Subject: Laser cladding robot cell for our repair depots

Hello all,

We rebuild worn rollers, valve bodies and press dies for mines and steelworks. We want a laser cladding robot cell: a robot that carries the cladding tool, and a table that tilts and turns the part. Our depots will take 20 a year.

Parts weigh up to 1000 kg with their fixture and measure up to 1 m across and 500 mm high. Their centre of gravity may lie 400 mm above the table and 100 mm off its centre. The table must tilt 90° both ways and turn without end. We also run straight beads right across a part's top with the table still. Our clamps fit 10 mm T-slots to DIN 650.

The robot carries 20 kg on an ISO 9409-1-50-4-M6 flange. Our 3 kW fibre laser ends in a QBH connector, and its fibre must not bend tighter than 150 mm radius. Laser, chiller, cabin and eight-axis controller are ours; supply is 400 V three-phase.

Everything on the floor must stand within 3.5 × 3.5 m, and no lift may exceed 1.5 t. Metal powder gets everywhere. Nothing may sink when power fails. Fitters should change the worn nozzle end and the optics' window with hand tools in 15 minutes. We need parking for a second head and two spare nozzles.

Bought robots have stood idle for weeks, waiting for parts only their maker sells. Every joint must be one our fitters can open, with catalogue motors, gearboxes, bearings and seals.

We aim at €180,000 a cell without our own items. The builder is a special-machinery firm with fabrication, machining, gear-cutting, printing, moulding and assembly shops, and the usual suppliers of castings, forgings, extrusions, heat treatment and electronics.

Regards,
Head of Depot Engineering

---

**What the part asks of the table**

1. **Two columns, with a cradle between them.** A table on one cantilevered arm needs less floor. But 1000 kg of part and about 450 kg of table, 820 mm from a single ring, would load it with 14.2 kN × 0.82 m = 11.6 kNm. Two slewing rings share the weight instead.

2. **Table face 110 mm below the tilt axis.** This takes 9.81 kN × 0.11 m = 1.1 kNm off the tilt drive. At the brief's limits the part gives 9.81 × 0.29 = 2.85 kNm, the table gives back 0.6, and the 100 mm offset adds 0.98 at right angles: √(2.24² + 0.98²) = 2.45 kNm.

3. **Tilt drive: 3 kNm rated.** A 4 kW servo drives a 120:1 cycloidal reducer, then 24 teeth on 120. The motor alone could give 12.7 × 600 = 7.6 kNm; the reducer's 600 Nm × 5 sets the limit. The table uses the same reducer frame with a right-angle input, 80:1, and 38 teeth on 152. One frame size for tilt, table and elbow serves the price.

4. **Table 1200 mm across, 55 thick.** A 1 m part leaves 100 mm all round for clamps. Tilting, the lower edge sweeps √(600² + 165²) = 622 mm about an axis 870 high, and clears the 165 mm base by 83.

**Reaching right across a tall part**

5. **A six-axis arm behind the table.** A gantry would need long slides, which are hard to keep free of powder. An arm at the side would have a column in its way. Six axes and the table's two use the eight-axis controller fully.

6. **Links of 780 and 860 mm, on a pedestal.** The arm stands 1315 mm from the table's centre. At the far rim of a 500 mm high part, the wrist centre lies 1432 mm out from the shoulder and 545 above it: 1532 of the 1653 available. With the arm on the floor it would need 1818, so the pedestal lifts it 575.

7. **An arm that can be opened.** Buying a finished arm costs less design work, but brings back the spare-part problem. Motors, reducers, bearings, belts and seals are catalogue items; castings, shafts and spur gears are made to our own drawings.

| Axis | Needed at full payload | Rated |
|---|---|---|
| A1 | no weight torque; 1000 Nm turns about 220 kg m² at 4.5 rad/s² | 1000 Nm |
| A2 | about 1350 Nm, stretched out | 1500 Nm |
| A3 | about 430 Nm | 600 Nm |
| A4 | about 45 Nm | 65 Nm |
| A5 | 20 kg at 200 mm = 39, about 3 for the wrist itself, about 7 from the lines | 50 Nm |
| A6 | about 6 Nm | 33 Nm |

These rest on estimated link masses, to be weighed on the first arm. The shoulder joint holds by friction: on bare faces, 16 M12 screws at 33 kN × 0.1 × 75 mm = 4.0 kNm, against a 3.7 kNm peak. That is only 1.07 times, and the elbow's 12 M10 screws hold 1.7 against 1.5 kNm; reversing loads ask for 1.8, so both joints miss it. Before release, a diamond-coated friction shim must go into each of them. For 1.8 times, it must grip at 0.1 × 1.8 × 3.7/4.0 = 0.17, and that must be proved at their screws' pull.

8. **Wrist motors behind the elbow.** Motors at the wrist would load A2 and A3 at full reach. Three nested shafts carry the drive forward; for A5 and A6, mitre gears and belts take it on through the fork's cheeks.

**Getting light, powder and water past the wrist**

9. **A free loop of 1250 mm.** Lines tied close to the wrist would go taut. One turn of 350° at 150 mm radius takes 2π × 150 × 350/360 = 916 mm before any length along the arm. Interlocked stainless hose holds fibre, hoses and leads, and locks near 150 mm radius. The arm's own cables rise through A1's hollow reducer.

10. **A lance whose worn pieces come out.** The water-cooled stem is brazed into one, with no seals near the heat. The copper tip plugs in under two set screws; powder liners and a hardened ring also come out. The window sits in a drawer with two thumb screws. Four jets, leaning 11°, meet 17 mm under the tip.

**Keeping powder out of the gears**

11. **Covers round each mesh.** The pan's rim reaches 6 mm into a groove under the table. A band with a wiper lip guards the tilt gear. Eccentric mounts set both pinions' backlash, so welded frames need no close centre distance.

**Making 20 a year**

- Base, columns, cradle and pedestal: S235, laser-cut or sawn, welded, then milled where rings and feet sit. Cast frames would need large patterns for 20 sets.
- Carousel, upper arm, elbow, fork and wrist housing: sand-cast A356, hollow to save weight. Die-casting tools don't pay at 20. The foot is ductile iron.
- Forearm, flanges, shafts and lance: turned and milled. Pinions and spur gears: 16MnCr5, hobbed and case-hardened.
- Conduit clamps, hose holder and fibre stay: laser-sintered PA12, without moulds.
- Cabinets and covers: mostly 2 mm sheet, bent and welded or screwed.
- Bought: servos with brakes and encoders, reducers, slewing rings, bearings, belts, mitre gears, optics, powder feeder, gas unit and water cooler.

**Order of assembly and service**

1. Level the base on its studs. Set the drive column, the cradle with the table's drive and ring already in it, and the tail column; shim the rings into line and dowel the pads.
2. Fit the tilt drive, set its mesh, then fit table and centre disc.
3. Build carousel and reducers on the foot, and set them on the pedestal.
4. Add upper arm, elbow with forearm, the fork with its shafts, then the wrist motors.
5. Fit box, conduits and lance. Lay the lines into their slit holders, and tie the loop.
6. Add docks, parked head and cabinets; fill the gear rooms, connect the lines and zero the axes.

The gear rooms of A1 to A3 and of the tilt drive have two grease ports each. A hatch behind the cradle reaches the table's mesh with the table on.

**Check against the brief**

| Target | Verdict |
|---|---|
| 1000 kg, tilted 90° both ways | Met for the drive: 2.45 of 3 kNm; missed for holding the part |
| Endless turning, 100 mm off centre | Met: 694 Nm rms over a turn, of 1000 rated; 981 Nm and the ring's friction at the worst point, of 2500 peak |
| Part 1 m × 500 mm | Met: in 90° of tilt the table's rim comes lowest, 83 mm above the base |
| Beads right across | Met for reach: 1532 of 1653 mm; line clearance to be tested |
| 10 mm T-slots | Met: throat 10 mm, head 17 × 7, depth 18, to DIN 650 |
| 20 kg on the ISO flange | Not shown: A5 needs about 49 of its 50 Nm, on estimated masses; a larger A5 reducer must be worked out before release, and the arm tested |
| 3 kW, QBH | Not shown: the makers' ratings for collimator, mirror and window must be checked against 3 kW before ordering; cooling to be tested |
| Fibre radius 150 mm | Missed at one end of A4's roll, at about 142 mm, until a stop at 340° is set; elsewhere to be tested |
| 400 V, eight axes | Met for the drives; missed for the water cooler, which needs 230 V, from one phase and neutral. No neutral is promised, so a 400/230 V transformer for at least 230 V × 0.6 A = 138 VA must be added before release to feed it |
| 3.5 × 3.5 m | Met: about 3.04 × 3.0 m |
| Lifts to 1.5 t | Met: the base is heaviest, about 730 kg |
| Powder kept out | To be tested |
| Nothing sinks | Spring brakes on all eight servos; holding to be tested |
| Nozzle end and window in 15 minutes | To be tested |
| Parking | Met: one head, two nozzles |
| Joints that open, catalogue drive parts | Met: the joints are screwed; motors, reducers, bearings and seals are bought |
| €180,000 | Not costed: suppliers' prices and our shop hours must be added up first |

Weak spots, of which the first two stay open:

- A5 carries 20 kg only if its centre lies within about 50 mm of the flange. The brief gives no distance, so we must ask the buyer for it; further out, the larger reducer is a must.
- The free loop limits the wrist. A4 and A6 together may turn 350° from zero, and less where A5 is bent far. At one end of A4's roll the fibre would come to about 142 mm, so the controller must stop it there at 340°. The model still allows 350°, and the controller is the buyer's: we must agree this stop, and those for a bent A5, with him.
- The loop hangs low behind the lance, so paths on stepped parts must keep it clear.
- The 10 mm slots take small clamps. A heavy part needs many of them, and stops as well, so setting up will take longer.

We don't accept a 1000 kg part held at 90° by friction alone, which would take 9.81/0.1 = 98 kN of clamping. Before release, stops all round the part must be worked out and added to carry its weight, screwed and pinned into new holes in the table, as in its radial slots they could slide outward; clamps take the tipping moment of 9.81 × 0.4 = 3.9 kNm. The model still lacks these stops and their holes, the larger A5 reducer, the friction shims in the shoulder and elbow joints, and the transformer for the water cooler.

design.py (build123d, millimetres) builds the pieces and their assembly, and ends with product, the parts list, where each made piece names the folder of its shop programs. Part 1 of 7:

FILE: design.py
"""Laser cladding robot cell: a six-axis arm on a pedestal behind a two-axis cradle positioner."""
import functools
import math
from bisect import bisect
from itertools import accumulate

from build123d import *


# Base frame
BASE_L, BASE_D, BASE_H, BASE_PLATE = 2360, 980, 165, 25
BEAM_W, BEAM_WALL, BEAM_CAP = 80, 6, 6
BEAM_H = BASE_H - BASE_PLATE
TAB_W = 130
CROSS_BEAMS = (560, 945)  # each side of the middle, behind the pads on the front
ANCHOR_PITCH, ANCHOR_SIDE_PITCH, ANCHOR_W, ANCHOR_H, ANCHOR_L, ANCHOR_T, ANCHOR_STUD = 372, 265, 100, 100, 125, 25, 68

# Columns: distances from the middle of the cell, heights above the floor
COLUMN_TOE, COLUMN_IN, COLUMN_OUT = 715, 845, 1180
COLUMN_FOOT, COLUMN_SKIN, COLUMN_WALL, COLUMN_SOLE, COLUMN_LID = 180, 8, 25, 20, 20
COLUMN_SIDE = [(400, COLUMN_FOOT), (400, 300), (246, 1125), (212, 1168)]
COLUMN_BEND, STEP_LOW, STEP_HIGH, STEP_R = 12, 398, 445, 40
BACK_LIP, TOP_SCREWS = 2, [(1155, -185), (1155, 185)]  # the outer wall stands proud of the faces; screws blank two spare holes in the top
COLUMN_PADS = [(x, y) for x in (760, 1135) for y in (-415, 415)]
PAD_D, PAD_T, PAD_DOWEL, PAD_SEAT, SHIM_T, PIN_D = 80, 14, (0, 27), 1, 2, 12  # seats and pads are faced after welding; shims bring the two tilt rings into line, and dowels keep them so
COVER_SIDE = [(385, 300), (295, 985), (130, 1095)]
COVER_LOW, COVER_HIGH, COVER_T = 265, 170, 2  # how far the side cover stands out, below and above

# Positioner axes and slewing rings: bore, inner bolt circle, raceway, outer bolt circle, pilot, outside
TILT_Z, TABLE_Z, MODULE, PILOT = 870, 760, 5, 3
TILT_RING = dict(bore=400, inner=440, race=505, outer=548, pilot=584, outside=610, high=56, teeth=120)
TABLE_RING = dict(bore=556, inner=596, race=661, outer=710, pilot=744, outside=770, high=76, teeth=152)
RING_BOLTS, RING_STEP, TILT_PINION, TABLE_PINION, PINION_W = 24, 9, 24, 38, 40
RING_PLAY = 0.15  # taken off each tooth; both drives sit in eccentrics, which set the backlash to 0.25 at its tightest: enough for a race 75 K warmer than its pinion's seat
TILT_DRIVE_Z = TILT_Z - MODULE * (TILT_RING["teeth"] + TILT_PINION) / 2
TABLE_DRIVE_X = MODULE * (TABLE_RING["teeth"] + TABLE_PINION) / 2
ROOT_FILLET = [(0, 0.33), (0.03, 0.21), (0.11, 0.115), (0.25, 0.045)]  # in modules, up from the root and out from the flank
MOUNT_D, MOUNT_L, MOUNT_BOLTS, MOUNT_FLANGE, MOUNT_T, MOUNT_SPIGOT, MOUNT_THROW, MOUNT_TURN = 232, 75, 254, 290, 20, 222, 3, 8
BUSH_D, BUSH_COLLAR, BUSH_COLLAR_T, BUSH_THROW, BUSH_TURN, BUSH_LOCK = 172, 228, 3, 0.4, 40, 106  # the table drive's eccentric
ECCENTRIC_PLAY = 0.15  # each turns freely in its milled bore until its screws lock it
GUARD_IN, GUARD_R, GUARD_W, GUARD_T, NIP_W, NIP_LOW, NIP_EAR = 256, 311, 47, 2, 232, 428, 22
TILT_RANGE, STOP_ANGLE, STOP_R, STOP_D, SWITCH_ANGLE, PEG_R, PEG_D, SWITCH_L, SWITCH_GAP = 90, 95, 160, 60, 98, 100, 20, 60, 2  # the switches trip at 92 degrees

# Cradle and table
CRADLE_W, CRADLE_SIDE, CRADLE_END, CRADLE_FLANGE, CRADLE_RIB = 270, 12, 775, 20, 10
CHEEK_IN, CHEEK_TOP, BEAM_TOP, BELLY_END, BELLY_LOW, BELLY_FLAT, BELLY_T = 612, 1005, 692, 455, 340, 127, 5
PAN_R, PAN_Z, PAN_T, PAN_RIM, SUMP_Y = 410, 610, 25, 6, -330
RIM_R, RIM_H, RIM_WINDOW, RIM_GROOVE, RIM_GAP = 402, 76, (244, 56), 8, 6  # the rim runs in a groove under the table, and keeps powder off its gear
TABLE_D, TABLE_T, TABLE_DISC, TABLE_RECESS, TABLE_BORE, TABLE_SLOTS, TABLE_BOLTS = 1200, 55, 235, 12, 100, 20, 40
SLOT_ENDS = (130, 250)  # long and short slots by turns
SLOT_W, SLOT_HEAD, SLOT_HEAD_H, SLOT_DEPTH = 10, 17, 7, 18  # DIN 650, size 10

ARM_AT, ARM_FACING = (-378, 1260, 575), 35
A2_OUT, A2_UP, UPPER_L, A4_UP, FOREARM_L, WRIST_L = 160, 570, 780, 150, 860, 150
A1_POSE, A2_POSE, A3_POSE, A5_POSE = -24.5, -77, 106, -22
PEDESTAL_D, PEDESTAL_WALL, PEDESTAL_PLATE, PEDESTAL_FACED, PEDESTAL_TOP, PEDESTAL_SOLE = 406.4, 10, 25, 24, 590, 620
PEDESTAL_BORE = 375  # in the top: the loom's loop hangs and twists clear of its edge
DRUM_R, DRUM_H, DRUM_WALL, DRUM_DECK, DECK_T, FOOT_FLANGE, FOOT_T, FOOT_BOLTS, SOCKET_X = 225, 310, 9, 250, 20, 245, 25, 536, -242
CAROUSEL_Z, CAROUSEL_RIM, A1_MOTOR_X, A1_MOTOR_Z, CABLE_BORE = 313, 332, -105, 385, 60
SHOULDER_R, SHOULDER_SEAM, SHOULDER_BACK, A2_SEAT, A2_MOTOR_Y = 175, -15, 150, 45, 95
ELBOW_R, ELBOW_SEAM, ELBOW_BACK, A3_SEAT, A3_MOTOR_Y = 129, -69, 68, -26, 20
SEAM, UPPER_PARTING, UPPER_CAP, UPPER_WALL, CLAMP_PAD, CLAMP_UP, CONDUIT = 3, 160, 188, 10, 258, 34, 45
CLAMPS_AT = [(150, 45), (500, 20)]
LOOM_CONDUIT, GLAND_D, GLAND_AT, GLAND_BEND, GLAND_LEAN, GLAND_TURN, COLLAR_T, COLLAR_NECK = 40, 50, (-22, 36), 50, 45, -65, 16, 5  # the collar passes the upper arm at A3's end
FIBRE_D, CONNECTOR_L, GUIDE_R, GUIDE_BORE, GUIDE_SLIT = 9, 90, 150, 22, 10  # guide, loop and stay bend the fibre no tighter than GUIDE_R
GUIDE_FROM, GUIDE_DIP, GUIDE_TURNS, GUIDE_D, SLEEVE_D, SLEEVE_L = 42, 42, (8, 53, 72), 28, 40, 45  # its arc: where it begins in the block, how its plane dips, and the angles of guide, sleeve and end
WRIST_ROLL, LOOP_D, LOOP_BORE, LOOP_GRIP = 350, 28, 25, 0.4  # the lines cross the wrist in a free loop of interlocked stainless hose, 1250 between its sockets
STAY_TURN, STAY_BORE, STAY_SOCKET, STAY_FOOT, STAY_ARM, STAY_ARM_AT = 30, 31, 25, (20, 46, 30), (14, 24), 10
COMB_L, COMB_GAP, COMB_R, COMB_HOLE, COMB_SLIT, HOSES_R = 12, 2, 12.5, 5.7, 7.6, 7.6
HOSE_WAYS, LEAD_WAYS = {"powder": 140, "gas": 190, "return": 240, "water": 290}, {"camera": (6.5, 2), "sensor": (6.5, -2)}  # angles and places round the fibre
TIE_T, TIE_Z = 1.8, 16  # a cable tie 7.6 wide round each of the loop's sockets
GEARBOX_BACK, GEARBOX_FRONT, ELBOW_FRONT, MOTOR_PLATE, A6_SPACER = -154, -104, 250, 12, 41
FOREARM_FLANGE, FOREARM_BOLTS, FOREARM_D, FOREARM_END_D, FOREARM_BORE, FOREARM_SEAT = 188, 173, 158, 152, 120, 128
FORK_ROOT, FORK_GAP, FORK_WEB, FORK_SIDE, FORK_COVER, CHEEK_R = -250, 68, 84, 110, 8, 70
WRIST_R, WRIST_SIDE, NOSE_R, NOSE_END_R, NOSE_END, A5_SEAT, A6_SEAT = 62, 66, 56, 68, 131, 50, 116
BOX_X, BOX_Y, BOX_Z, BOX_L, BOX_W, BOX_H, BOX_T = 345, 60, 278, 435, 250, 120, 2
BLOCK_X, BLOCK_L, BLOCK_W, BLOCK_H = 412, 114, 170, 78
STOCK, DRAFT = 3, math.tan(math.radians(1.3))

# End stops: a buffer on each of A1 to A3 meets a lug 1 to 2 degrees past the axis's range. A1's lug is on a ring that it drags along, and so turns more than once round
# The safety board brakes an axis that is not slowing to 30 degrees a second over its last 40. With the drive's peak torque, that leaves 38 kN at most for a stop: a hardened pin, deep in its casting, in a polyurethane sleeve
BUFFER_D, BUFFER_L, A1_STOP_R, A2_STOP_R, A3_STOP_R, A3_STOP_ANGLE = 36, 22, 168, 193, 149, 18.5
BUFFER_PIN, A1_PIN_L, ARM_PIN_L, DRAG_PIN, DRAG_PIN_L, DRAG_PIN_SUNK, PIN_PRESS = 25, 60, 80, 20, 50, 32, 0.04
DRAG_IN, DRAG_R, DRAG_Z, DRAG_T, DRAG_GAP, DRAG_TURN, DRAG_LUG, DRAG_POSTS = 188, 211.5, 288, 20, 23.9, 21, 44, 400
A2_LUGS, A2_LUG_W, A3_LUG_W = (-12.85, 72.85), 36, 77
ZERO_D, ZERO_PITCH = 6, 23  # at an axis's zero, a gauge with two pins drops into a pair of reamed holes, one each side of the seam

# Sculpted links: x along, y0 to y1 across, z0 to z1 along the mould's pull, fullness, parting
UPPER_ROWS = [(-135, -60, 60, 125, 172, 2.2, 160), (-70, -112, 120, 110, 212, (2.2, 4), 160), (30, -112, 150, 104, 246, (2.3, 5), 160),
              (150, -72, 160, 104, 252, (2.4, 5), 160), (245, -56, 158, 104, 253, (2.4, 5), 160), (400, -64, 140, 104, 252, (2.4, 5), 160),
              (600, -86, 114, 103, 236, (2.4, 5), 160), (700, -98, 106, 103, 205, (2.4, 5), 160), (745, -100, 104, 103, 181, (2.4, 5), 160)]
ELBOW_ROWS = [(GEARBOX_BACK - 12, -282, -18, -62, 62, 4), (-110, -278, -22, -63, 63, 4), (0, -250, -50, -65, 65, 3), (110, -243, -57, -71, 71, 2.5),
              (190, -244, -56, -89, 89, 2.1), (ELBOW_FRONT + 12, -246, -54, -96, 96, 2)]
FORK_ROWS = [(FORK_ROOT - 12, -74, 74, -74, 74, 2), (-235, -78, 80, -75, 75, 2), (-195, -91, 100, -72, 72, 2.5), (-150, -104, 107, -68, 68, 3.4),
             (-90, -108, 108, -68, 68, 5), (-10, -108, 108, -69, 69, 7), (CHEEK_R + 1, -108, 108, -69, 69, 7)]

# Wrist drive: three nested shafts, spur gears behind the elbow, mitre gears and belts in the fork
WRIST_MODULE, WRIST_PINION, WRIST_WHEEL, GEAR_W, GEAR_HUB, A5_GEARS, A4_GEARS = 2, 35, 42, 14, 14, -150, -132
WRIST_MOTORS, WHEEL_HUB = WRIST_MODULE * (WRIST_PINION + WRIST_WHEEL) / 2, 33
OUTER_TUBE, MIDDLE_TUBE, INNER_SHAFT = 25, 17, 10
TUBE_BORES = {OUTER_TUBE: 19, MIDDLE_TUBE: 12, INNER_SHAFT: 0}
A5_CROSS, A6_CROSS = -158, -113
MITRE_MODULE, MITRE_TEETH, MITRE_TOE, MITRE_FACE, MITRE_BACK = 1.5, 24, 12, 14, 30
WRIST_PLAY, MITRE_PLAY = 0.06, 0.04  # taken off each tooth
CARTRIDGE_D, CARTRIDGE_IN, CARTRIDGE_FLANGE, CARTRIDGE_BOLTS, CARTRIDGE_OUT = 40, 35, 59, 50, 90
PULLEY_D, PULLEY_TEETH, PULLEY_Y, PULLEY_W, BELT_W, BELT_T = 37, 24, 95, 12, 9, 1.8  # HTD 5M
ROLLER_D, ROLLER_X, ROLLER_Y, ROLLER_THROW, ROLLER_SEAT = 26, -56, {1: 16.5, -1: 18.5}, 2, 14  # each eccentric takes up 2 mm of its belt's length, and is set to 110 N a strand
KEY_W, KEY_L, KEY_SUNK, KEY_ROOM, MOTOR_KEY, MOTOR_KEY_UP = 3, 10, 1.8, 1.4, 5, 2  # DIN 6885 A
CIRCLIPS = {17: (16.2, 1, 2.3), 20: (19, 1.2, 2.6), 25: (23.9, 1.2, 3)}  # DIN 471: groove, thickness and width
END_WASHER, END_GAP, SPACER_L, THRUST_RING, HUB_LIP, HUB_DOWEL = 1.5, 0.5, 5, 3, 3, 4
DOWEL_POSITION = 0.02  # tolerance zone of the dowel holes in pieces that are changed in service
DOWEL_SLOT_W, DOWEL_SLOT_PLAY, DOWEL_SLOT_DEEP = HUB_DOWEL + 0.04, 1, 6  # a hub's spigot centres; its dowel only sets the angle, in a radial slot
RETAINER_D, RETAINER_T, RETAINER_BOLTS = 68, 2, 58

# Lance
LANCE_X, LANCE_D, LANCE_BORE, LANCE_TOP, LANCE_BOTTOM, MANIFOLD_H, BEAM_AT, POD_AT = 219, 95, 70, 22, -84, 56, (4, -20), (8, 21)
TAPER_L, NOZZLE_L, NOZZLE_D, TOOL_PLATE, CAP_FLUTES = 118, 155, 16, 12, 12
# A fibre of NA 0.11 behind 40/350 optics gives a beam of 8 at the window, 7 at the mouth of the beam tube and 1.2 in the tip
TUBE_SPIGOT, TUBE_SPIGOT_L, BEAM_TUBE, BEAM_BORE, TIP_SEAT, GAS_BORE, TIP_BORE, BRAZE = 24, 11, 15, 9, 9.6, 13, 4, 0.1
STAND_OFF, JET_ANGLE, JET_D, TIP_L, TIP_SPIGOT_L, TIP_SOCKET = 17, 11, 1.5, 18, 10, 2  # four jets meet the focus, which lies so far under the tip
POWDER_WAYS, POWDER_W, POWDER_R, WATER_WAYS, WATER_W, GROOVE_FLOOR = (45, 135, 225, 315), 2, 6.4, (0, 90), 4, {"powder": 5.4, "water": 5.8}  # grooves: angles, widths and radii
POWDER_IN, WATER_IN, STACK_TOP, POWDER_RING_D, RING_SOCKET, TUBE_TURN = -6, -21, -16, 20, 4, 174  # down from the manifold
CORE_L, CORE_GROOVE, CORE_GROOVE_W, LINER_D = 14, 6.5, 5, 1.9
DRAWER_Z, DRAWER_W, DRAWER_H, DRAWER_R, DRAWER_FACE, DRAWER_TURN, DRAWER_FRONT, WINDOW_D, WINDOW_T, WINDOW_CORD = -119.5, 22, 7, 3.1, 17, -79, (36, 15, 4), 18, 2, 1.5
SPLITTER_SCREW, SPLITTER_D, SPLITTER_L, SPLITTER_DROP = (-20, -74), 20, 40, 42
MIRROR_D, MIRROR_H, MIRROR_Z, FIBRE_TURN, GAS_TURN, FIBRE_SEAT, COLLIMATOR_L, NIPPLES = 30, 30, -103, 140, 170, 44, 56, (26, 46)

# Docks, parked head and cabinets: place, width, depth, height
DOCK_X, DOCK_Y, DOCK_L, DOCK_W, DOCK_H, DISC_X, DISC_D, DISC_H = 742, 148, 190, 120, 52, (915, 1090), 130, 44
HEAD_AT, STAND_H, SHELF_T = (946, 252), 86, 12
GAS_AT, GAS_SIZE, GAS_LEGS, GAS_LEG = (556, 1032), (345, 260, 500), 590, 40
FEEDER_AT, FEEDER_SIZE = (-1172, 1930), (275, 340, 1050)
COOLER_AT, COOLER_SIZE, COOLER_LEGS = (-1568, 1930), (315, 380, 350), 115
CABINET_T, CABINET_PLATE = 2, 5

# Servos: square, length, spigot, bolt circle, screw, shaft, its length, kg, rating and top speed
SERVOS = {"A1": (130, 195, 110, 145, 8, 22, 55, 9.0, "2.5 kW 12 Nm 4500 rpm"), "A2": (130, 205, 110, 145, 8, 22, 55, 10.0, "3 kW 14.3 Nm 4500 rpm"),
          "A3": (110, 190, 95, 130, 8, 19, 50, 6.0, "1.5 kW 7.2 Nm 4500 rpm"), "Wrist": (70, 145, 50, 80, 5, 14, 40, 2.2, "0.6 kW 1.9 Nm 6000 rpm"),
          "A6": (70, 112, 50, 80, 5, 10, 25, 1.5, "0.4 kW 1.3 Nm 6000 rpm"), "Tilt": (180, 290, 114.3, 200, 12, 35, 65, 19.0, "4 kW 12.7 Nm 3000 rpm"),
          "Table": (130, 180, 110, 145, 8, 22, 55, 8.0, "2 kW 6.4 Nm 3000 rpm")}
# Reducers: the case's spigot lies behind its mounting face, the hub before it
REDUCERS = {
    "A1": dict(flange=295, body=250, back=12, thick=22, hub=172, top=63, ring=(273, 12, 10), out=(135, 12, 12), bore=CABLE_BORE, kg=19),
    "A2": dict(flange=282, body=238, back=30, thick=25, hub=190, top=70, ring=(261, 12, 10), out=(150, 16, 12), bore=0, kg=19),
    "A3": dict(flange=205, body=165, back=24, thick=20, hub=130, top=52, ring=(186, 12, 8), out=(104, 12, 10), bore=0, kg=9.5),
    "A4": dict(flange=136, body=111, back=24, thick=10, hub=96, top=18, ring=(124, 8, 6), out=(78, 8, 6), bore=OUTER_TUBE + 12, kg=2.6),
    "A5": dict(flange=107, body=85, back=24, thick=10, hub=68, top=18, ring=(96, 8, 5), out=(54, 8, 5), bore=26, kg=1.4),
    "A6": dict(flange=90, body=70, back=24, thick=10, hub=58, top=18, ring=(80, 8, 4), out=(44, 4, 5), bore=26, kg=0.9)}
REDUCERS["Pinion"] = {**REDUCERS["A3"], "out": (76, 8, 10)}  # the positioner's two: A3's size, bolted to suit a pinion
PRESS, BUSH_PRESS, RING_PRESS, SLIP = 0.06, 0.04, 0.01, 0.02  # interference of spigots, bushes and bearing rings; play of a hub that slides on its key
BEARINGS = {"6000": (10, 26, 8), "6004": (20, 42, 12), "6005": (25, 47, 12), "6303": (17, 47, 14), "6700": (10, 15, 4), "6808": (40, 52, 7)}
BEARING_PLAY = {"6000": "C4", "6004": "C3", "6005": "C3", "6303": "C3", "6700": "C4", "6808": "CN"}  # ISO 5753: two pressed rings take up 0.015 of the radial clearance
SEALS = {"A1": (CABLE_BORE, 72, 7), "A4": (OUTER_TUBE, 40, 7), "cross": (14, 22, 4)}  # DIN 3760: shaft, bore and width
CASE_CORD, CASE_GROOVE, CARTRIDGE_GROOVE, CARTRIDGE_RING_Z, A4_SEAL_DEEP = 3, 2.3, 37, -7, 22  # O-rings are squeezed 23 to 25%
CENTRE_BORE, CENTRE_LOW, CENTRE_SEAL_Z, CENTRE_FLANGE, CENTRE_FLANGE_T, CENTRE_GROOVE, CENTRE_RING_Z = 54, 219, 364, 68, 3, 57, 262  # the tube through A1

# Metric screws: pitch, tap drill, clearance hole, counterbore, head
METRIC = {3: (0.5, 2.5, 3.4, 6.5, 5.5), 4: (0.7, 3.3, 4.5, 8.5, 7), 5: (0.8, 4.2, 5.5, 9.5, 8.5), 6: (1, 5, 6.6, 11, 10), 8: (1.25, 6.8, 9, 14.5, 13),
          10: (1.5, 8.5, 11, 17.5, 16), 12: (1.75, 10.2, 13.5, 19.5, 18), 16: (2, 14, 17.5, 25, 24), 20: (2.5, 17.5, 22, 33, 30)}
UP, DOWN, FLIP, CUT = (Align.CENTER, Align.CENTER, Align.MIN), (Align.CENTER, Align.CENTER, Align.MAX), Rot(180, 0, 0), Mode.SUBTRACT

# Details of the positioner
TAIL_TURN = Rot(0, 0, 180)
FACE_LEAN = math.atan2(COLUMN_SIDE[1][0] - COLUMN_SIDE[2][0], COLUMN_SIDE[2][1] - COLUMN_SIDE[1][1])
COLUMN_SOCKETS, TAIL_SOCKETS, COLUMN_EARTH = [(-300 + 60 * k, 250) for k in range(4)], 3, (-50, 250)
BASE_TOOLING = [(x, y) for x in (-1050, -900, 900, 1050) for y in (-250, 250)]  # hold the plate on the mill
WALL_TOOLING, GREASE_WAY = [(-200, 260), (200, 260)], (0, TILT_Z + 170)
FLANGE_OUT = CRADLE_END + CRADLE_FLANGE
STOP_L, PEG_L = COLUMN_IN + COLUMN_WALL - 2 - FLANGE_OUT, 27
GREASER, ZERO_PIN = (205, 1130), 20
GUARD_SCREWS = [(side * y, z) for side in (-1, 1) for y, z in ((269, -188), (160, 280))]  # from the tilt axis
GUARD_GAP = math.degrees(math.asin(NIP_W / 2 / GUARD_R))
NIP_HIGH, NIP_SCREWS = math.floor(TILT_Z - GUARD_R * math.cos(math.radians(GUARD_GAP))) - 1, [(side * (NIP_W / 2 + 13), z) for side in (-1, 1) for z in (490, 530)]
COVER_SCREWS = [(y, z) for y in (-1, 1) for z in (400, 900)]
STEP_RISE = math.degrees(math.atan2(STEP_HIGH - STEP_LOW, COLUMN_IN - COLUMN_TOE))
STEP_L = math.hypot(STEP_HIGH - STEP_LOW, COLUMN_IN - COLUMN_TOE) - COLUMN_SKIN * math.tan(math.radians(STEP_RISE))
DOCK_SCREWS = [(x, y * DOCK_Y) for x in (COLUMN_IN + 40, DOCK_X + DOCK_L - 16) for y in (-1, 1)]
STAND_SCREWS, SHELF_SCREWS = [(-34, 0), (34, 0)], [(985, 178), (1025, 178)]
HANDLE_L, HANDLE_OUT, HANDLE_D, HANDLE_BEND, HANDLE_AT = 190, 32, 10, 15, (COLUMN_IN + 32, 965)
COVER_LEAN = math.atan2(COVER_LOW - COVER_HIGH, COVER_SIDE[-1][1] - COVER_SIDE[0][1])
MOUNT_RECESS = REDUCERS["Pinion"]["top"] - COLUMN_WALL - PILOT
HUB_PILOT, PINION_SUNK = 40, 11
CRADLE_IN = CRADLE_W / 2 - CRADLE_SIDE
BELLY_LINE = [(-CRADLE_END, BELLY_END), (-BELLY_FLAT, BELLY_LOW), (BELLY_FLAT, BELLY_LOW), (CRADLE_END, BELLY_END)]
BELLY_RISE = math.degrees(math.atan2(BELLY_END - BELLY_LOW, CRADLE_END - BELLY_FLAT))
PAN_NOTCH, RIBS = math.ceil(math.sqrt(PAN_R ** 2 - CRADLE_IN ** 2)), (-250, 100)
RIB_HOLE, TABLE_LEADS = (60, 425), (4, 5)  # where the table motor's two leads pass the ribs, and which ways of the inserts they take
TOOLING_HOLES = [(-90, -375), (90, -375)]  # hold the flange on the mill
ZERO_X, ZERO_Z, ZERO_SCREWS = 762, 553, [(0, -18), (0, 18)]
LID_SCREWS = [(x, y) for x in (CHEEK_IN + 56, CRADLE_END - 18) for y in (-105, 105)]
BEAM_COVER_SCREWS = [(x, y * (CRADLE_W - CRADLE_SIDE) / 2) for x in (430, 590) for y in (-1, 1)]
RIM_NOTCH = math.ceil(math.sqrt(RIM_R ** 2 - CRADLE_IN ** 2))
GEAR_WINDOW, GEAR_HATCH_AT, GEAR_HATCH_SCREWS, MESH_GREASER = (130, 46), (510, 657), [(-73, -8), (73, -8)], (411, 662)  # behind the table's pinion and its eccentric
ZERO_HOLE = (0, TABLE_Z - SLOT_W / 2)  # a pin through it, in a T-slot, finds the table's zero
PEDESTAL_H, FOOT_PINS = ARM_AT[2] - PEDESTAL_PLATE - PEDESTAL_FACED, [(0, -231), (0, 231)]

# Details of the arm
MOUND = ((CAROUSEL_RIM - 4, -30, 180, 185), (CAROUSEL_RIM + 22, -62, 146, 142), (A1_MOTOR_Z + 10, -80, 114, 100))  # height, centre and half axes under the A1 motor
LOWER_FACE, UPPER_FACE = SEAM - SHOULDER_SEAM, SEAM - ELBOW_SEAM
LOWER_SEAT, UPPER_SEAT = REDUCERS["A2"]["top"] - A2_SEAT, REDUCERS["A3"]["top"] - A3_SEAT
LOWER_FLOOR, UPPER_FLOOR, RECESS_D, HAND_HOLE, CAP_BOLTS = LOWER_SEAT + 22, UPPER_SEAT + 22, 200, 170, 216
HUB_WASHERS = {"A2": (13, 24, 2.5), "A3": (10.5, 20, 2)}  # ISO 7089, 300 HV: bore, outside and thickness. They spread the pull of the hub screws, class 10.9 at 80 and 55 Nm, on the aluminium
HUB_SPOT_FACES = {axis: washer[1] + 2 for axis, washer in HUB_WASHERS.items()}
UPPER_END = Pos(UPPER_L, 0)
CLAMP_SCREWS, CLAMP_EAR, LIMITER_D, LIMITER_L, LIMITER_SEAT = [(0, -33), (0, 33)], 6, 9, 10, 14
CONDUIT_RIB = 1.5  # a rib so much narrower than its conduit stands in the corrugation
BOX_POSTS = (30, 200)
BOX_PAD = 258
BOX_STUD = (-36, -40)
FOREARM_SPIGOT = FOREARM_BORE + 20
FOREARM_END = FOREARM_L + FORK_ROOT - 2 - ELBOW_FRONT
ADAPTER_L = 34
ADAPTER_FRONT = FOREARM_END + 2 - REDUCERS["A4"]["top"]
BLOCK_SEAT, BLOCK_SCREWS = FOREARM_D / 2 - 4, (-40, -4)
CROSS = {1: A5_CROSS, -1: A6_CROSS}
CROTCH = [(0, -77), (30, -103), (42, -128), (80, -160)]  # height and x: room for the wrist at 130 degrees
FORK_BACK, WRIST_BACK, GAP_FROM = FORK_ROOT + REDUCERS["A4"]["back"], A6_SEAT - REDUCERS["A6"]["back"], -76  # the backs of the A4 and A6 reducers
FORK_BEARING, A6_BEARING = FORK_BACK + THRUST_RING, WRIST_BACK - THRUST_RING
A6_NEAR, NOSE_WALL, NOSE_SEAT, NOSE_BEARING = 40, -94, 7, -93  # a second bearing near each of the two overhung mitre gears: in the wrist, and in the fork's crotch
PINION_L = A4_GEARS + GEAR_W - A5_GEARS
COUPLING_L, COUPLING_HUB, COUPLING_X, COUPLING_SCREW = 36, 13, A5_GEARS - GEAR_HUB - 2, (8.5, 7)
SHAFT_ENDS = {OUTER_TUBE: (A4_GEARS - 3, FOREARM_L + FORK_BACK), MIDDLE_TUBE: (A5_GEARS - GEAR_HUB, FOREARM_L + A5_CROSS - MITRE_FACE),
              INNER_SHAFT: (COUPLING_X - COUPLING_HUB, FOREARM_L + NOSE_BEARING + BEARINGS["6700"][2])}
WAVE_BORE, WAVE_KEY, A5_PILOT = 14, -11, 4
MITRE_KEY, PULLEY_KEY, PINION_SCREW_Z, WHEEL_SCREW_Z = MITRE_BACK - 5.5, PULLEY_Y + 5.5, GEAR_W + 5, GEAR_W + 7
SHAFT_KEYS = {OUTER_TUBE: (A4_GEARS + 8, FOREARM_L + FORK_ROOT - WAVE_KEY), MIDDLE_TUBE: (A5_GEARS - 4, FOREARM_L + A5_CROSS - MITRE_KEY), INNER_SHAFT: (FOREARM_L + A6_CROSS - MITRE_KEY,)}
SHAFT_CLIPS = {OUTER_TUBE: [(A4_GEARS, -1), (GEARBOX_FRONT + BEARINGS["6005"][2], 1)], INNER_SHAFT: [],  # the face that each circlip holds, and the side that it lies on
               MIDDLE_TUBE: [(FOREARM_L + FORK_BEARING, -1), (FOREARM_L + FORK_BEARING + BEARINGS["6303"][2], 1)]}
SHAFT_SEATS = {OUTER_TUBE: (20, 20), MIDDLE_TUBE: (BEARINGS["6700"][1] - RING_PRESS, BEARINGS["6700"][2])}  # for the bush or bearing of the next shaft in
A5_BEARINGS = (FORK_GAP - A5_PILOT, CARTRIDGE_OUT - BEARINGS["6000"][2])
ISO_CIRCLE, ISO_DOWEL, A6_HUB_TURN = 50, Rot(0, 0, 45) * Pos(25, 0), 22.5  # ISO 9409-1-50-4-M6
FLANGE_T = WRIST_L - A6_SEAT - REDUCERS["A6"]["top"]
BOX_SCREWS = [(x, y) for x in (-14, 90 - BOX_L) for y in (12 - BOX_W / 2, BOX_W / 2 - 12)]
MODULE_SCREWS, BOX_INLET = [(-260, 40), (-120, 40)], (-45, 10 - BOX_Y)
CONDUIT_BORES, COLLAR_SCREWS, HOLDER_SCREWS = [(-27, 49), (27, 29)], [(-40, 12), (40, 66)], [(-12, -56), (12, -56)]
CONDUITS = list(zip(CONDUIT_BORES, (LOOM_CONDUIT, CONDUIT)))

# Details of the lance, docks and cabinets
BODY_FLAT = LANCE_X - WRIST_L - 2 * TOOL_PLATE
MANIFOLD_D, MANIFOLD_LOW, LEAD_TURN, LEAD_Z, LEAD_HOLE = 84, LANCE_BOTTOM - MANIFOLD_H, -125, -52, 18  # the camera's lead
TIP_Z = -TAPER_L - NOZZLE_L
STACK_END = TIP_Z + TIP_L
CORE_Z = STACK_END + TIP_SPIGOT_L + 0.5 + CORE_L / 2
TIP_SEAT_L = CORE_Z + CORE_L / 2 - STACK_END
ARM_TIP, POST_SCREWS = DOCK_X - 16, [(0, -16), (0, 16)]
JET_WAYS, SPARE_TIP, SPARE_LEAN, HEAD_WAYS, HEAD_TIP, HEAD_LEAN, HEAD_SHANK = (30, 90, 150), 98, 20, (90, 210, 330), -45, 12, TUBE_SPIGOT  # one coupling for all nozzles
CAMERA_SCREWS = [(-14, 30), (14, 30)]
CAMERA_X, CAMERA_Z, CAMERA_T = 36, 80, 6
UNIT_SCREWS, HOSE_HOLE, INLET_HOLE, ARGON_HOLE, INLET_D, COOLER_EARTH = [(-70, 0), (70, 0)], (0, 80), (40, 110), (-40, 110), 24, (-60, 140)
SIGNAL_HOLE, MONITOR_AT, CONTROL_D, HOOD_CONTROLS = (40, 52), (-25, 25, 130), 12, (-64, -96)
SERVICE_HOLE, SERVICE_Z, SERVICE_SCREWS = (190, 720), 520, [(x, y) for x in (-110, 110) for y in (-340, 0, 340)]  # the feeder's hatch
DOOR_FRAME, HINGE_Z, HINGE_D, HINGE_L, LATCH_PIVOT, DOOR_SWING = 22, (80, 420), 10, 25, 36, 264
GAUGE_AT, LATCH_AT = (70, GAS_SIZE[2] - 410), (-128, GAS_SIZE[2] - 340)
GRILLE, GRILLE_HOLE, GRILLE_PITCH = (COOLER_SIZE[0] - 36, COOLER_SIZE[2] - 44), 14, 17.5
FLAP_W, FLAP_Z = 232, FEEDER_SIZE[2] - 50
FLAP_LINE = [(0, 0), (60, -45), (60, -112), (0, -112)]
SOCKET_T = 10
DISC_GROOVE, DISC_CORD, DISC_RING_Z = 93.4, 4, -28  # O-ring 93 x 4, squeezed 17%
TABLE_NECK, TABLE_MOTOR_Z = 100, -82
ANGLED_UP, ANGLED_OUT = 22, 28  # the table motor's sockets are angled toward the belly, which leaves 110 for plug and bend


# Features that many pieces share. A place has its z pointing out of the face.

def facing(origin, way, x=None):
    return Location(Plane(origin, x or ((0, 1, 0) if abs(way[0]) > 0.9 else (1, 0, 0)), way))


def toward_y(y, x=0, z=0, way=1):
    return facing((x, y, z), (0, way, 0))


def toward_x(x, y=0, z=0, way=1):
    return facing((x, y, z), (way, 0, 0))


def radial(r, angle, z, on=Location()):
    return on * Rot(0, 0, angle) * toward_x(r, 0, z)


def spots(points, z=0, on=Location()):
    return [on * Pos(x, y, z) for x, y in points]


def corners(x, y):
    return [(x, y), (-x, y), (-x, -y), (x, -y)]


def polar(r, angle):
    return r * math.cos(math.radians(angle)), r * math.sin(math.radians(angle))


def bolt_circle(across, count, z=0, on=Location(), start=None):
    return spots([polar(across / 2, (180 / count if start is None else start) + k * 360 / count) for k in range(count)], z, on)


def lifted(places, by):
    return [at * Pos(0, 0, by) for at in places]


def within(frames, places):
    return [frame * at for frame in (frames if isinstance(frames, list) else [frames]) for at in places]


def drill(places, d, depth, above=0):
    with Locations(*lifted(places, above)):
        Cylinder(d / 2, depth + above, align=DOWN, mode=CUT)


def clear(places, size, depth, sunk=0, above=0):
    """Clearance holes for a screw, counterbored so deep."""
    drill(places, METRIC[size][2], depth, above)
    if sunk or above:
        drill(places, METRIC[size][3], sunk, above)


def pointed(places, d, depth, above=0):
    """A blind hole that ends in the drill's point."""
    drill(places, d, depth, above)
    with Locations(*lifted(places, -depth)):
        Cone(0.1, d / 2, 0.3 * (d - 0.2), align=DOWN, mode=CUT)


def tap(places, size, depth, core=drill, above=0):
    drill(places, size, depth, above)
    core(places, METRIC[size][1], depth + 2.5 * METRIC[size][0])


def block(x0, x1, y0, y1, z0, z1, mode=Mode.ADD):
    with Locations((x0, y0, z0)):
        Box(x1 - x0, y1 - y0, z1 - z0, align=Align.MIN, mode=mode)


def boss(places, d, high):
    with Locations(*places):
        Cylinder(d / 2, high, align=UP)


def spin(points, on=Location(), edge=0.5, mode=Mode.ADD):
    """Revolves (diameter, z) about the z of on; square outside corners get a lead-in."""
    p = [Vector(d / 2, 0, z) for d, z in points]
    way, out = sum(a.cross(b).Y for a, b in zip(p, p[1:] + p[:1])), []
    for a, b, c in zip(p[-1:] + p, p, p[1:] + p[:1]):
        u, v = (a - b).normalized(), (c - b).normalized()
        sharp = edge and b.X > 0 and abs(u.dot(v)) < 0.2 and v.cross(u).Y * way > 0 and min((a - b).length, (c - b).length) > 2.5 * edge
        out += [b + u * edge, b + v * edge] if sharp else [b]
    revolve(on * Face(Wire.make_polygon(out)), Axis(on.position, Plane(on).z_dir), mode=mode)


def seat(on, *steps, edge=0.8):
    """A stepped bore (diameter, depth) into a face, with a lead-in at its mouth."""
    points, top = [(0, 0), (steps[0][0] + 2 * edge, 0)], edge
    for d, depth in steps:
        points += [(d, -top), (d, -depth)]
        top = depth
    spin(points + [(0, -top)], on, 0, CUT)


def key_floor(d, z):
    return toward_x(d / 2 - KEY_SUNK, 0, z)


def slot_outline(length=KEY_L, wide=KEY_W):
    with BuildSketch() as s:
        SlotOverall(length, wide, rotation=90)
    return s.sketch


def keyseats(d, places):
    for z in places:
        extrude(key_floor(d, z) * slot_outline(), KEY_W, mode=CUT)


def keyway(bore, low, high, wide=KEY_W, deep=KEY_ROOM):
    block(0, bore / 2 + deep, -wide / 2, wide / 2, low, high, CUT)


def clip_span(d, z, way):
    """The groove of a circlip that lies against the face at z."""
    return sorted((z - 0.1 * way, z + CIRCLIPS[d][1] * way))


def clip_groove(d, z, way):
    low, high = clip_span(d, z, way)
    spin([(CIRCLIPS[d][0], low), (d + 1, low), (d + 1, high), (CIRCLIPS[d][0], high)], edge=0, mode=CUT)


def arc_slots(r, angles, turn, size):
    """They let a piece turn so far each way under its screws."""
    with BuildSketch() as s:
        for a in angles:
            SlotArc(Edge.make_circle(r, Plane.XY, a - turn, a + turn), METRIC[size][2])
    return s.sketch


def zero_holes(link):
    pointed(ZEROS[link], ZERO_D, 7, above=3)


def grease_ports(*axes):
    for at, depth, above in (port for axis in axes for port in GREASE_PORTS[axis]):
        drill([at], 10, 10, above)
        pointed([at], 9, depth)


def ring_groove(floor, z, wide=2.7):
    """For an O-ring of 2 round a shaft."""
    spin([(floor, z - wide / 2), (floor + 4, z - wide / 2), (floor + 4, z + wide / 2), (floor, z + wide / 2)], edge=0, mode=CUT)


def hub_dowel(name):
    return Pos(REDUCERS[name]["out"][0] / 2, 0)


def dowel_slot(at):
    with BuildSketch(Plane(at)) as slot:
        SlotCenterToCenter(DOWEL_SLOT_PLAY, DOWEL_SLOT_W)
    extrude(slot.sketch, -DOWEL_SLOT_DEEP, mode=CUT)


def ring_seat(number, sunk=0):
    """Diameter and depth of the N7 seat for a ball bearing."""
    return BEARINGS[number][1] - RING_PRESS, BEARINGS[number][2] + sunk


def shifted(points, by):
    """A line of straights, moved to its left."""
    p = [Vector(*q) for q in points]
    n = [Vector(0, 0, 1).cross(b - a).normalized() for a, b in zip(p, p[1:])]
    return [tuple(q + (a + b) * (by / (1 + a.dot(b))))[:2] for q, a, b in zip(p, n[:1] + n, n + n[-1:])]


def bent(points, left, right):
    """Straights joined by arcs: one radius where the line turns left, another where it turns right."""
    p, edges = [Vector(*q) for q in points], []
    here = p[0]
    for a, b, c in zip(p, p[1:], p[2:]):
        u, v = (b - a).normalized(), (c - b).normalized()
        reach = (left if u.cross(v).Z > 0 else right) * math.tan(math.radians(u.get_angle(v)) / 2)
        edges += [Edge.make_line(here, b - u * reach), Edge.make_tangent_arc(b - u * reach, u, b + v * reach)]
        here = b + v * reach
    return edges + [Edge.make_line(here, p[-1])]


def folded(points, t, r):
    """The section of a bent sheet that lies to the left of the points; r is the inside radius."""
    inner = shifted(points, t)
    return Face(Wire([*bent(points, r + t, r), *bent(inner, r, r + t), Edge.make_line(points[0], inner[0]), Edge.make_line(points[-1], inner[-1])]))


def outline(points):
    face = Face(Wire.make_polygon([Vector(*p) for p in points]))
    return face if face.normal_at().Z > 0 else -face


def mirrored(half):
    return [*half, *[(-x, y) for x, y in half[::-1]]]


def plate(sketch, t, z=0, mode=Mode.ADD):
    extrude(Pos(0, 0, z) * sketch, t, dir=(0, 0, 1), mode=mode)


def rounded_box(w, h, r, at=(0, 0)):
    with BuildSketch() as s:
        with Locations(at):
            RectangleRounded(w, h, r)
    return s.sketch


def flank(module, teeth, play, start=0):
    """(radius, half the tooth's angle) up one involute flank."""
    pitch, inv = module * teeth / 2, lambda a: math.tan(a) - a
    base, root = pitch * math.cos(math.radians(20)), pitch - 1.25 * module
    low = max(base, root + start)
    half = lambda r: (math.pi * module / 2 - play) / (2 * pitch) + inv(math.radians(20)) - inv(math.acos(min(1, base / r)))
    return root, [(r, half(r)) for r in (low + (pitch + module - low) * (k / 4) ** 1.5 for k in range(5))]


def toothed(module, teeth, play):
    """A hobbed spur gear's outline, with a tooth on +x."""
    root, side = flank(module, teeth, play, module / 2)
    at, edges, step = lambda r, a: Vector(r * math.cos(a), r * math.sin(a)), [], 2 * math.pi / teeth
    side = [(r := root + up * module, (side[0][0] * side[0][1] + out * module) / r) for up, out in ROOT_FILLET] + side
    for k in range(teeth):
        rise, fall = [at(r, k * step - a) for r, a in side], [at(r, k * step + a) for r, a in side[::-1]]
        edges += [Edge.make_spline(rise), Edge.make_three_point_arc(rise[-1], at(side[-1][0], k * step), fall[0]), Edge.make_spline(fall),
                  Edge.make_three_point_arc(fall[-1], at(root, (k + 0.5) * step), at(root, (k + 1) * step - side[0][1]))]
    return Face(Wire(edges))


# Hole patterns and places on the positioner
FACE_INSIDE = shifted(COLUMN_SIDE, COLUMN_SKIN)
WALL_LOW, WALL_HIGH = COLUMN_FOOT + COLUMN_SOLE, FACE_INSIDE[-1][1]
COLUMN_TOP = WALL_HIGH + COLUMN_LID
COLUMN_BACK = COLUMN_OUT - COLUMN_SKIN
HATCH, HATCH_SCREWS = (330, 330), corners(180, 150)
COVER_LINE, COVER_PLUG = mirrored(COVER_SIDE), toward_y(COVER_SIDE[-1][1], -80, 140)
SOLE_BOLTS = corners(265, 265)
SWITCHES = [(side * x, TILT_Z + z) for side in (-1, 1) for x, z in [polar(PEG_R, SWITCH_ANGLE - 90)]]
MOUNT_ANGLES = [22.5 + 45 * k for k in (0, 3, 4, 5, 6, 7)]  # those clear of the ring

MOUNT_SCREWS, MOUNT_DOWEL, MOUNT_BORE = [polar(MOUNT_BOLTS / 2, a) for a in MOUNT_ANGLES], (0, -MOUNT_BOLTS / 2), Pos(MOUNT_THROW, TILT_DRIVE_Z)
TABLE_BUSH = Pos(TABLE_DRIVE_X, -BUSH_THROW)
ZERO_PINS = [(side * (CRADLE_W / 2 + 25 - ZERO_PIN / 2), ZERO_Z) for side in (-1, 1)]  # flush with the zero blocks when the table lies level
PADS = [Pos(x, y) * Rot(0, 0, 180 * (y < 0)) for x, y in COLUMN_PADS]

# Hole patterns and places on the arm
SOCKET_Z, SOCKET_WINDOW, SOCKET_SCREWS = 125, (110, 130), corners(66, 76)
SHOULDER = toward_y(0, A2_OUT, A2_UP)
BARREL, GEARBOX = toward_y(0), toward_x(GEARBOX_BACK, 0, A4_UP, -1)
PLATE_SCREWS, PLATE_DOWELS = corners(52, 42) + corners(47, 98), [(50.5, -70), (-50.5, 70)]
GEARBOX_FLOOR = toward_x(GEARBOX_FRONT, 0, A4_UP, -1)
SPACER_PLUG = toward_x(SERVOS["A6"][0] / 2, COUPLING_SCREW[0], GEARBOX_BACK - MOTOR_PLATE - COUPLING_X + COUPLING_SCREW[1])
ADAPTER_DOWEL = hub_dowel("A4") * Pos(0, 0, ADAPTER_FRONT)
FLANGE_DOWEL = Rot(0, 0, A6_HUB_TURN) * hub_dowel("A6") * Pos(0, 0, -FLANGE_T) * FLIP
BREATHER = facing((0, -46, -ELBOW_R + 4), (0, 0, -1))
GALLERY, GALLERY_L = toward_y(ELBOW_SEAM, 0, 16 - ELBOW_R, -1), -ELBOW_SEAM  # leads from the breather to the gear room's lower port
# Each gear room has two ports, and its grease is pumped through with the motor on: place, depth of the drilling, and metal over the plug
GREASE_PORTS = {"A1": [(Pos(A1_MOTOR_X, -84, A1_MOTOR_Z), 25, 0), (toward_y(142, -62, CAROUSEL_Z + 33), 30, 22)],
                "A2": [(toward_y(A2_MOTOR_Y, A2_OUT, A2_UP + side * 95), 20, 0) for side in (1, -1)],
                "A3": [(toward_y(A3_MOTOR_Y, 0, 70), 22, 0), (facing((0, 1, 1 - ELBOW_R), (0, 0, -1)), 50, 2)],
                "Tilt": [(toward_y(side * (MOUNT_D / 2 - 1), MOUNT_THROW, -57, side), 61, 2) for side in (1, -1)]}
LOOM_CLIP = facing((0, 114, DRUM_DECK - DECK_T - 4), (0, 0, -1), (0, 1, 0))
A1_STOP, A2_STOP = Pos(A1_STOP_R, 0, CAROUSEL_Z) * FLIP, toward_y(SHOULDER_SEAM + STOCK, A2_OUT, A2_UP - A2_STOP_R, -1)
A3_STOP = toward_y(ELBOW_SEAM, *polar(A3_STOP_R, A3_STOP_ANGLE), -1)
DRAG_SEATS = bolt_circle(DRAG_POSTS, 6, DRAG_Z, start=0)
ZEROS = {"foot": [radial(DRUM_R - 3, 0, CAROUSEL_Z + 8 - ZERO_PITCH)], "carousel": [radial(DRUM_R, 0, CAROUSEL_Z + 8), radial(SHOULDER_R, -45, SHOULDER_SEAM + 10, SHOULDER)],
         "upper arm": [radial(SHOULDER_R - 1, -45, ZERO_PITCH - SHOULDER_SEAM - 10), radial(ELBOW_R, 135, ZERO_PITCH - ELBOW_SEAM - 10, UPPER_END)], "elbow": [radial(ELBOW_R - 1, 135, ELBOW_SEAM + 10, BARREL)],
         "forearm": [radial(FOREARM_END_D / 2, 135, FOREARM_END + 12 - ZERO_PITCH)], "fork": [radial(FOREARM_END_D / 2, 135, FORK_ROOT + 10, toward_x(0)), Pos(0, -FORK_GAP - 10, CHEEK_R - 2)],
         "wrist housing": [Pos(0, ZERO_PITCH - FORK_GAP - 10, WRIST_R), radial(NOSE_END_R - 2, 120, NOSE_END - 9, toward_x(0))], "tool flange": [radial(31.5, 120, NOSE_END - 9 + ZERO_PITCH - WRIST_L)]}
LIFTING_EYES, ARM_TAPS = spots([(0, -205), (0, 205)], CAROUSEL_RIM + 3), [radial(SHOULDER_R + 1, angle, z) for angle, z in ((-88, 140), (-98, 140), (-90, 154))]
HOSE_BRACKET_X, HOSE_BRACKET_T, HOSE_CLAMP_Z, HOSE_BRACKET_SCREWS, CLIP_SCREW, CLIP_REACH = -290, 8, 50, [(-182, -20), (-182, 20)], (-60, -86), 36
LOOM_WAYS = [(8, -14, 20), (-12, -12, 10), (-14, 4, 10), (-8, 18, 7), (6, 16, 10), (18, 6, 7)]  # place and size of each cable in A1's bore
BLOCK_OUTLET, OUTLET, OUTLET_L, OUTLET_D, OUTLET_WAY = toward_x(-BLOCK_L / 2, BLOCK_H / 2, 0, -1), (50, 130), 96, 38, (0, -32)  # the loom's way
GUIDE = Pos(*CONDUIT_BORES[1], GUIDE_FROM) * Rot(0, 0, -GUIDE_DIP) * Pos(GUIDE_R, 0)  # the centre of the fibre's arc, which turns about y
GUIDE_POCKETS = [((10, 52, -79, 48), 46), ((20, 80, -79, -14), 26)]  # x, z and depth, from below; the second notches the front edge
BLOCK_FLOOR = (BLOCK_H - OUTLET[0]) / 2

# Hole patterns and places on the lance, docks and cabinets
PLATE_D, BRACKET_SCREWS, BRACKET_DOWELS, BRACKET_SIDE = 128, corners(53, 18), [(-53, 0), (53, 0)], [(30, LANCE_BOTTOM), (60, -28), (60, 26)]
BODY_SCREWS, BODY_DOWELS = [(x, z) for x in (-8, 8) for z in (-12, -56)], [(0, 2), (0, -70)]
MANIFOLD_SCREWS, MANIFOLD_DOWELS = [(-24, -24), (33, -4), (22, 24)], [(-8, 30), (28, -22)]
FIBRE_PORT, GAS_PORT = Pos(*BEAM_AT, MIRROR_Z) * Rot(0, 0, FIBRE_TURN) * toward_x(FIBRE_SEAT), Pos(*BEAM_AT, DRAWER_Z - 6.5) * Rot(0, 0, GAS_TURN) * toward_x(42)
STAY = FIBRE_PORT * Pos(0, 0, COLLIMATOR_L + CONNECTOR_L + COMB_GAP + COMB_L) * Rot(0, 0, 180) * Pos(-GUIDE_R, 0)  # the centre of the stay's arc, which turns about y
DRAWER, DRAWER_SCREWS = Pos(*BEAM_AT, DRAWER_Z) * Rot(0, 0, DRAWER_TURN) * toward_x(DRAWER_FACE), [(-14, 0), (14, 0)]
WINDOW_SUNK = WINDOW_T + 0.8 * WINDOW_CORD
WINDOW = toward_y(DRAWER_H / 2, 0, -DRAWER_FACE)
MIRROR_PLUGS = [toward_x(33, BEAM_AT[1], MIRROR_Z - 5), toward_y(40, BEAM_AT[0], MIRROR_Z - 5)]  # over the mirror's centring screws
POWDER_PORTS, WATER_PORTS = [radial(18.5, a, POWDER_IN) for a in POWDER_WAYS], [radial(18.5, a, WATER_IN) for a in WATER_WAYS]
POWDER_HOLES = [Rot(0, 0, a) * Pos(POWDER_RING_D / 2, 0, POWDER_IN) * Rot(0, 45, 0) for a in POWDER_WAYS]
LINERS, TIP_LOCKS = spots([polar(POWDER_R, a) for a in POWDER_WAYS]), [radial(NOZZLE_D / 2, a, STACK_END + TIP_SPIGOT_L / 2) for a in (180, 270)]
CAP_LOCK, TUBE_LOCK = Rot(0, 0, 120) * toward_x(LANCE_D / 2, 0, LANCE_TOP - 5), toward_y(-MANIFOLD_D / 2, BEAM_AT[0], MANIFOLD_LOW + 5, -1)  # set screws
RING_LOCK = radial(18.5, 270, POWDER_IN)  # the powder ring's set screw
POST_LOCK, HEAD_LOCK = toward_y(22, -11, -16), toward_y(21, 0, 6)  # set screws
GAS_BOLTS, FEEDER_BOLTS = corners(100, 95), corners(95, 115)
KNOB_WAYS, KNOB_STUD, LENS_D = [(0, 30, 72), (180, 30, 66), (-90, 22, 56), (0, 30, 34)], 20, 25  # angle, face and height
KNOBS, JETS = [radial(r, angle, z) for angle, r, z in KNOB_WAYS], [radial(27, angle, 70) for angle in JET_WAYS]
HEAD_MOUNT = toward_y(22, 0, 10)  # BODY_SCREWS and BODY_DOWELS: the parked head fits the lance's bracket
HEAD_POWDER, HEAD_WATER = [radial(22, a, 4) for a in HEAD_WAYS], [toward_x(side * 21.7, 7, 4, side) for side in (-1, 1)]
SPARE_WATER = [facing((0, -27, 61 - side * 11), (0, -17, -side * 11)) for side in (1, -1)]  # two drillings that meet
COOLER_PORTS, COOLER_CROSS = [toward_y(-92, x, 7.5, -1) for x in (-9, 9)], toward_x(20, -66, 7.5)
GRILLE_SCREWS, GRILLE_KNOB = [(x, y * (GRILLE[1] / 2 + 7)) for x in (-22, 134) for y in (-1, 1)], (-7.5 * GRILLE_PITCH, -1.5 * math.sqrt(3) * GRILLE_PITCH)
BOARD, BOARD_AT, BOARD_SCREWS, BOARD_GAP = (96, 64), (0, 26), corners(43, 27), 10
FOOT_SOCKET, SOCKET_CUT, SOCKET_BOLTS, FOOT_EARTH = Pos(0, -30), (82, 35), corners(51.5, 16), (0, -57)  # heavy-duty connector, size 16 B


# Sculpted bodies, lofted through rows

def section(x, y0, y1, z0, z1, n, mid, slope, side):
    """The outline across X at x: y0 to y1 wide at height mid, z0 to z1 high. n: 2 an ellipse, 3 full, 6 nearly square; (above, below) if they differ. Both halves lean in from mid by slope, the draft."""
    y, half, edges = (y0 + y1) / 2, (y1 - y0) / 2, []
    for high, power in zip((z1 - mid, z0 - mid), n if isinstance(n, tuple) else (n, n)):
        if abs(high) < 1e-6:
            edges.append(Edge.make_line((x, y1, mid), (x, y0, mid)))
            continue
        lean = min(slope * abs(high), 0.6 * half)
        turns = [k * math.pi / 400 for k in range(401)]
        rise = [abs(math.sin(t)) ** (2 / power) if 0 < k < 400 else 0 for k, t in enumerate(turns)]
        fine = [Vector(x, y + (half - lean * r) * math.copysign(abs(math.cos(t)) ** (2 / power), math.cos(t)), mid + high * r) for t, r in zip(turns, rise)]
        run = [0, *accumulate((b - a).length for a, b in zip(fine, fine[1:]))]
        spots = [(bisect(run, s := run[-1] * k / 12) - 1, s) for k in range(1, 12)]
        points = [fine[0], *(fine[i] + (fine[i + 1] - fine[i]) * ((s - run[i]) / (run[i + 1] - run[i])) for i, s in spots), fine[-1]]
        ways = [Vector(0, -lean, way * high).normalized() * (run[-1] / 12) for way in (1, -1)]
        edges.append(Edge.make_spline(points, ways, parameters=list(range(13)), scale=False))
    return Wire([edges[side < 0], Edge.make_line((x, y0, mid), (x, y1, mid))] if side else edges)


def rounded(s, depth, how):
    """Rows that close the end s over depth: a "dome", a barrel about "y" or "z" (which narrows at its tip, for draft), or "flat" with an edge of that radius."""
    x, y0, y1, z0, z1, n, mid = s
    y, out = (y0 + y1) / 2, []
    for f in (0.12, 0.2, 0.3, 0.4, 0.5, 0.6, 0.7, 0.8, 0.87, 0.93, 0.97, 0.99, 1):
        fy, fz = {"dome": (f, f), "y": (1, f), "z": (f, 1 - (1 - f) ** 4 * 1.3), "flat": (1, 1)}[how]
        edge = abs(depth) * (1 - f) * (how == "flat")
        out.append((x + depth * (1 - math.sqrt(1 - f * f)), y + (y0 - y) * fy + edge, y + (y1 - y) * fy - edge, mid + (z0 - mid) * fz + edge, mid + (z1 - mid) * fz - edge, n, mid))
    return out


def even(rows):
    """Rows at even steps, on curves that pass through the given ones and never overshoot them: a loft through uneven sections bulges."""
    flat = [(*r[:5], *(r[5] if isinstance(r[5], tuple) else (r[5], r[5])), r[6]) for r in rows]
    steps = [math.hypot(b[0] - a[0], max(abs(v - u) for u, v in zip(a[1:5], b[1:5]))) for a, b in zip(flat, flat[1:])]
    rates = [[(v - u) / h for u, v in zip(a, b)] for a, b, h in zip(flat, flat[1:], steps)]
    slopes = [rates[0], *([2 * p * q / (p + q) if p * q > 0 else 0 for p, q in zip(a, b)] for a, b in zip(rates, rates[1:])), rates[-1]]
    out, count = [], min(max(round(sum(steps) / 15), 20), 40)
    for i in range(count):
        s, k = i * sum(steps) / (count - 1), 0
        while k < len(steps) - 1 and s > steps[k]:
            s, k = s - steps[k], k + 1
        t, h = s / steps[k], steps[k]
        r = [(1 + 2 * t) * (1 - t) ** 2 * a + t * (1 - t) ** 2 * h * p + t * t * (3 - 2 * t) * b + t * t * (t - 1) * h * q for a, b, p, q in zip(flat[k], flat[k + 1], slopes[k], slopes[k + 1])]
        out.append((*r[:5], (r[5], r[6]), r[7]))
    return out


def laid(rows, wall, start, end, past):
    rows = [(*r[:5], r[5] if len(r) > 5 else 2.5, r[6] if len(r) > 6 else (r[3] + r[4]) / 2) for r in rows]
    if wall:
        slope = lambda k, i: (rows[min(k + 1, len(rows) - 1)][i] - rows[max(k - 1, 0)][i]) / (rows[min(k + 1, len(rows) - 1)][0] - rows[max(k - 1, 0)][0])
        rows = [(r[0], *(r[i] + wall * math.hypot(1, slope(k, i)) * (1 if i % 2 else -1) for i in range(1, 5)), *r[5:]) for k, r in enumerate(rows)]
    for way, how in ((1, start), (-1, end)):
        first, rest = (rows[0], rows[1:]) if way > 0 else (rows[-1], rows[-2::-1])
        first = (first[0] + way * (wall if how else -past * bool(wall)), *first[1:])
        rows = ((rounded(first, way * max(how[0] - wall, 1), how[1]) if how else [first]) + rest)[::way]
    return even(rows)


def body(rows, wall=0.0, start=None, end=None, side=0, past=1.0, draft=1.5, at=Plane.XY):
    """A smooth solid along X through rows (x, y0, y1, z0, z1, n, mid); n and mid may be left off; mid = z0 (a flat bottom) is for solid bodies with square or dome ends only.
    start, end: (depth, "dome", "y", "z" or "flat") closes that end inside the first or last x, round or with an edge radius, and the next row lies further in than depth; None cuts it square and leaves it open.
    With wall: the room inside, which runs past an open end. side: 1 or -1 gives only what lies above or below mid; a room then reaches 1 past it, so that a half shell is the one less the other. at: where X, Y and Z lie."""
    rows = [(*r[:6], r[6] - side * bool(wall)) for r in laid(rows, wall, start, end, past)]
    near = [(rows[max(k - 1, 0)], rows[min(k + 1, len(rows) - 1)]) for k in range(len(rows))]
    steep = [min(math.hypot(1, max(abs(b[1] - a[1]), abs(b[2] - a[2])) / (b[0] - a[0])), 4) for a, b in near]
    return Solid.make_loft([at * section(*r, math.tan(math.radians(draft)) * s, side) for r, s in zip(rows, steep)])


# Base frame

def make_base_plate():
    with BuildPart() as p:
        Box(BASE_L, BASE_D, BASE_PLATE, align=UP)
        seats = within([Location(), TAIL_TURN], lifted(PADS, BASE_PLATE))
        drill(seats, PAD_D + 4, PAD_SEAT)
        drill(seats, 16, BASE_PLATE)
        pointed(within(seats, spots([PAD_DOWEL], -PAD_SEAT)), PIN_D, 16)
        drill(spots(BASE_TOOLING, BASE_PLATE), 9, BASE_PLATE)
    return p.part


def beam(length):
    with BuildPart() as p:
        with BuildSketch(Plane.YZ):
            RectangleRounded(BEAM_W, BEAM_H, 2 * BEAM_WALL)
            RectangleRounded(BEAM_W - 2 * BEAM_WALL, BEAM_H - 2 * BEAM_WALL, BEAM_WALL, mode=CUT)
        extrude(amount=length / 2, both=True)
        drill(spots([(length / 2 - 200, 0)], -BEAM_H / 2 + BEAM_WALL), 9, BEAM_WALL)  # vent
    return p.part


def make_long_beam():
    return beam(BASE_L - 2 * BEAM_CAP)


def make_cross_beam():
    return beam(BASE_D - 2 * BEAM_W)


def flat(w, h, t, r=3):
    with BuildPart() as p:
        plate(rounded_box(w, h, r), t)
    return p.part


def make_beam_cap():
    return flat(BEAM_W, BEAM_H, BEAM_CAP, 6)


def make_base_pad():
    return flat(80, 85, 3)


def make_floor_tab():
    return flat(TAB_W, 2 * ANCHOR_SIDE_PITCH, ANCHOR_T)


def make_anchor_bracket():
    with BuildPart() as p:
        block(0, ANCHOR_L, -ANCHOR_W / 2, ANCHOR_W / 2, 0, ANCHOR_T)
        block(0, ANCHOR_T, -ANCHOR_W / 2, ANCHOR_W / 2, 0, ANCHOR_H)
        drill(spots([(ANCHOR_STUD, 0)], ANCHOR_T), 20, ANCHOR_T)
    return p.part


# Columns. Upright plates are drawn flat, with y up and the floor at y = 0.

def face_y(z, line=FACE_INSIDE):
    (y0, z0), (y1, z1) = next((a, b) for a, b in zip(line, line[1:]) if b[1] >= z)
    return y0 + (y1 - y0) * (z - z0) / (z1 - z0)
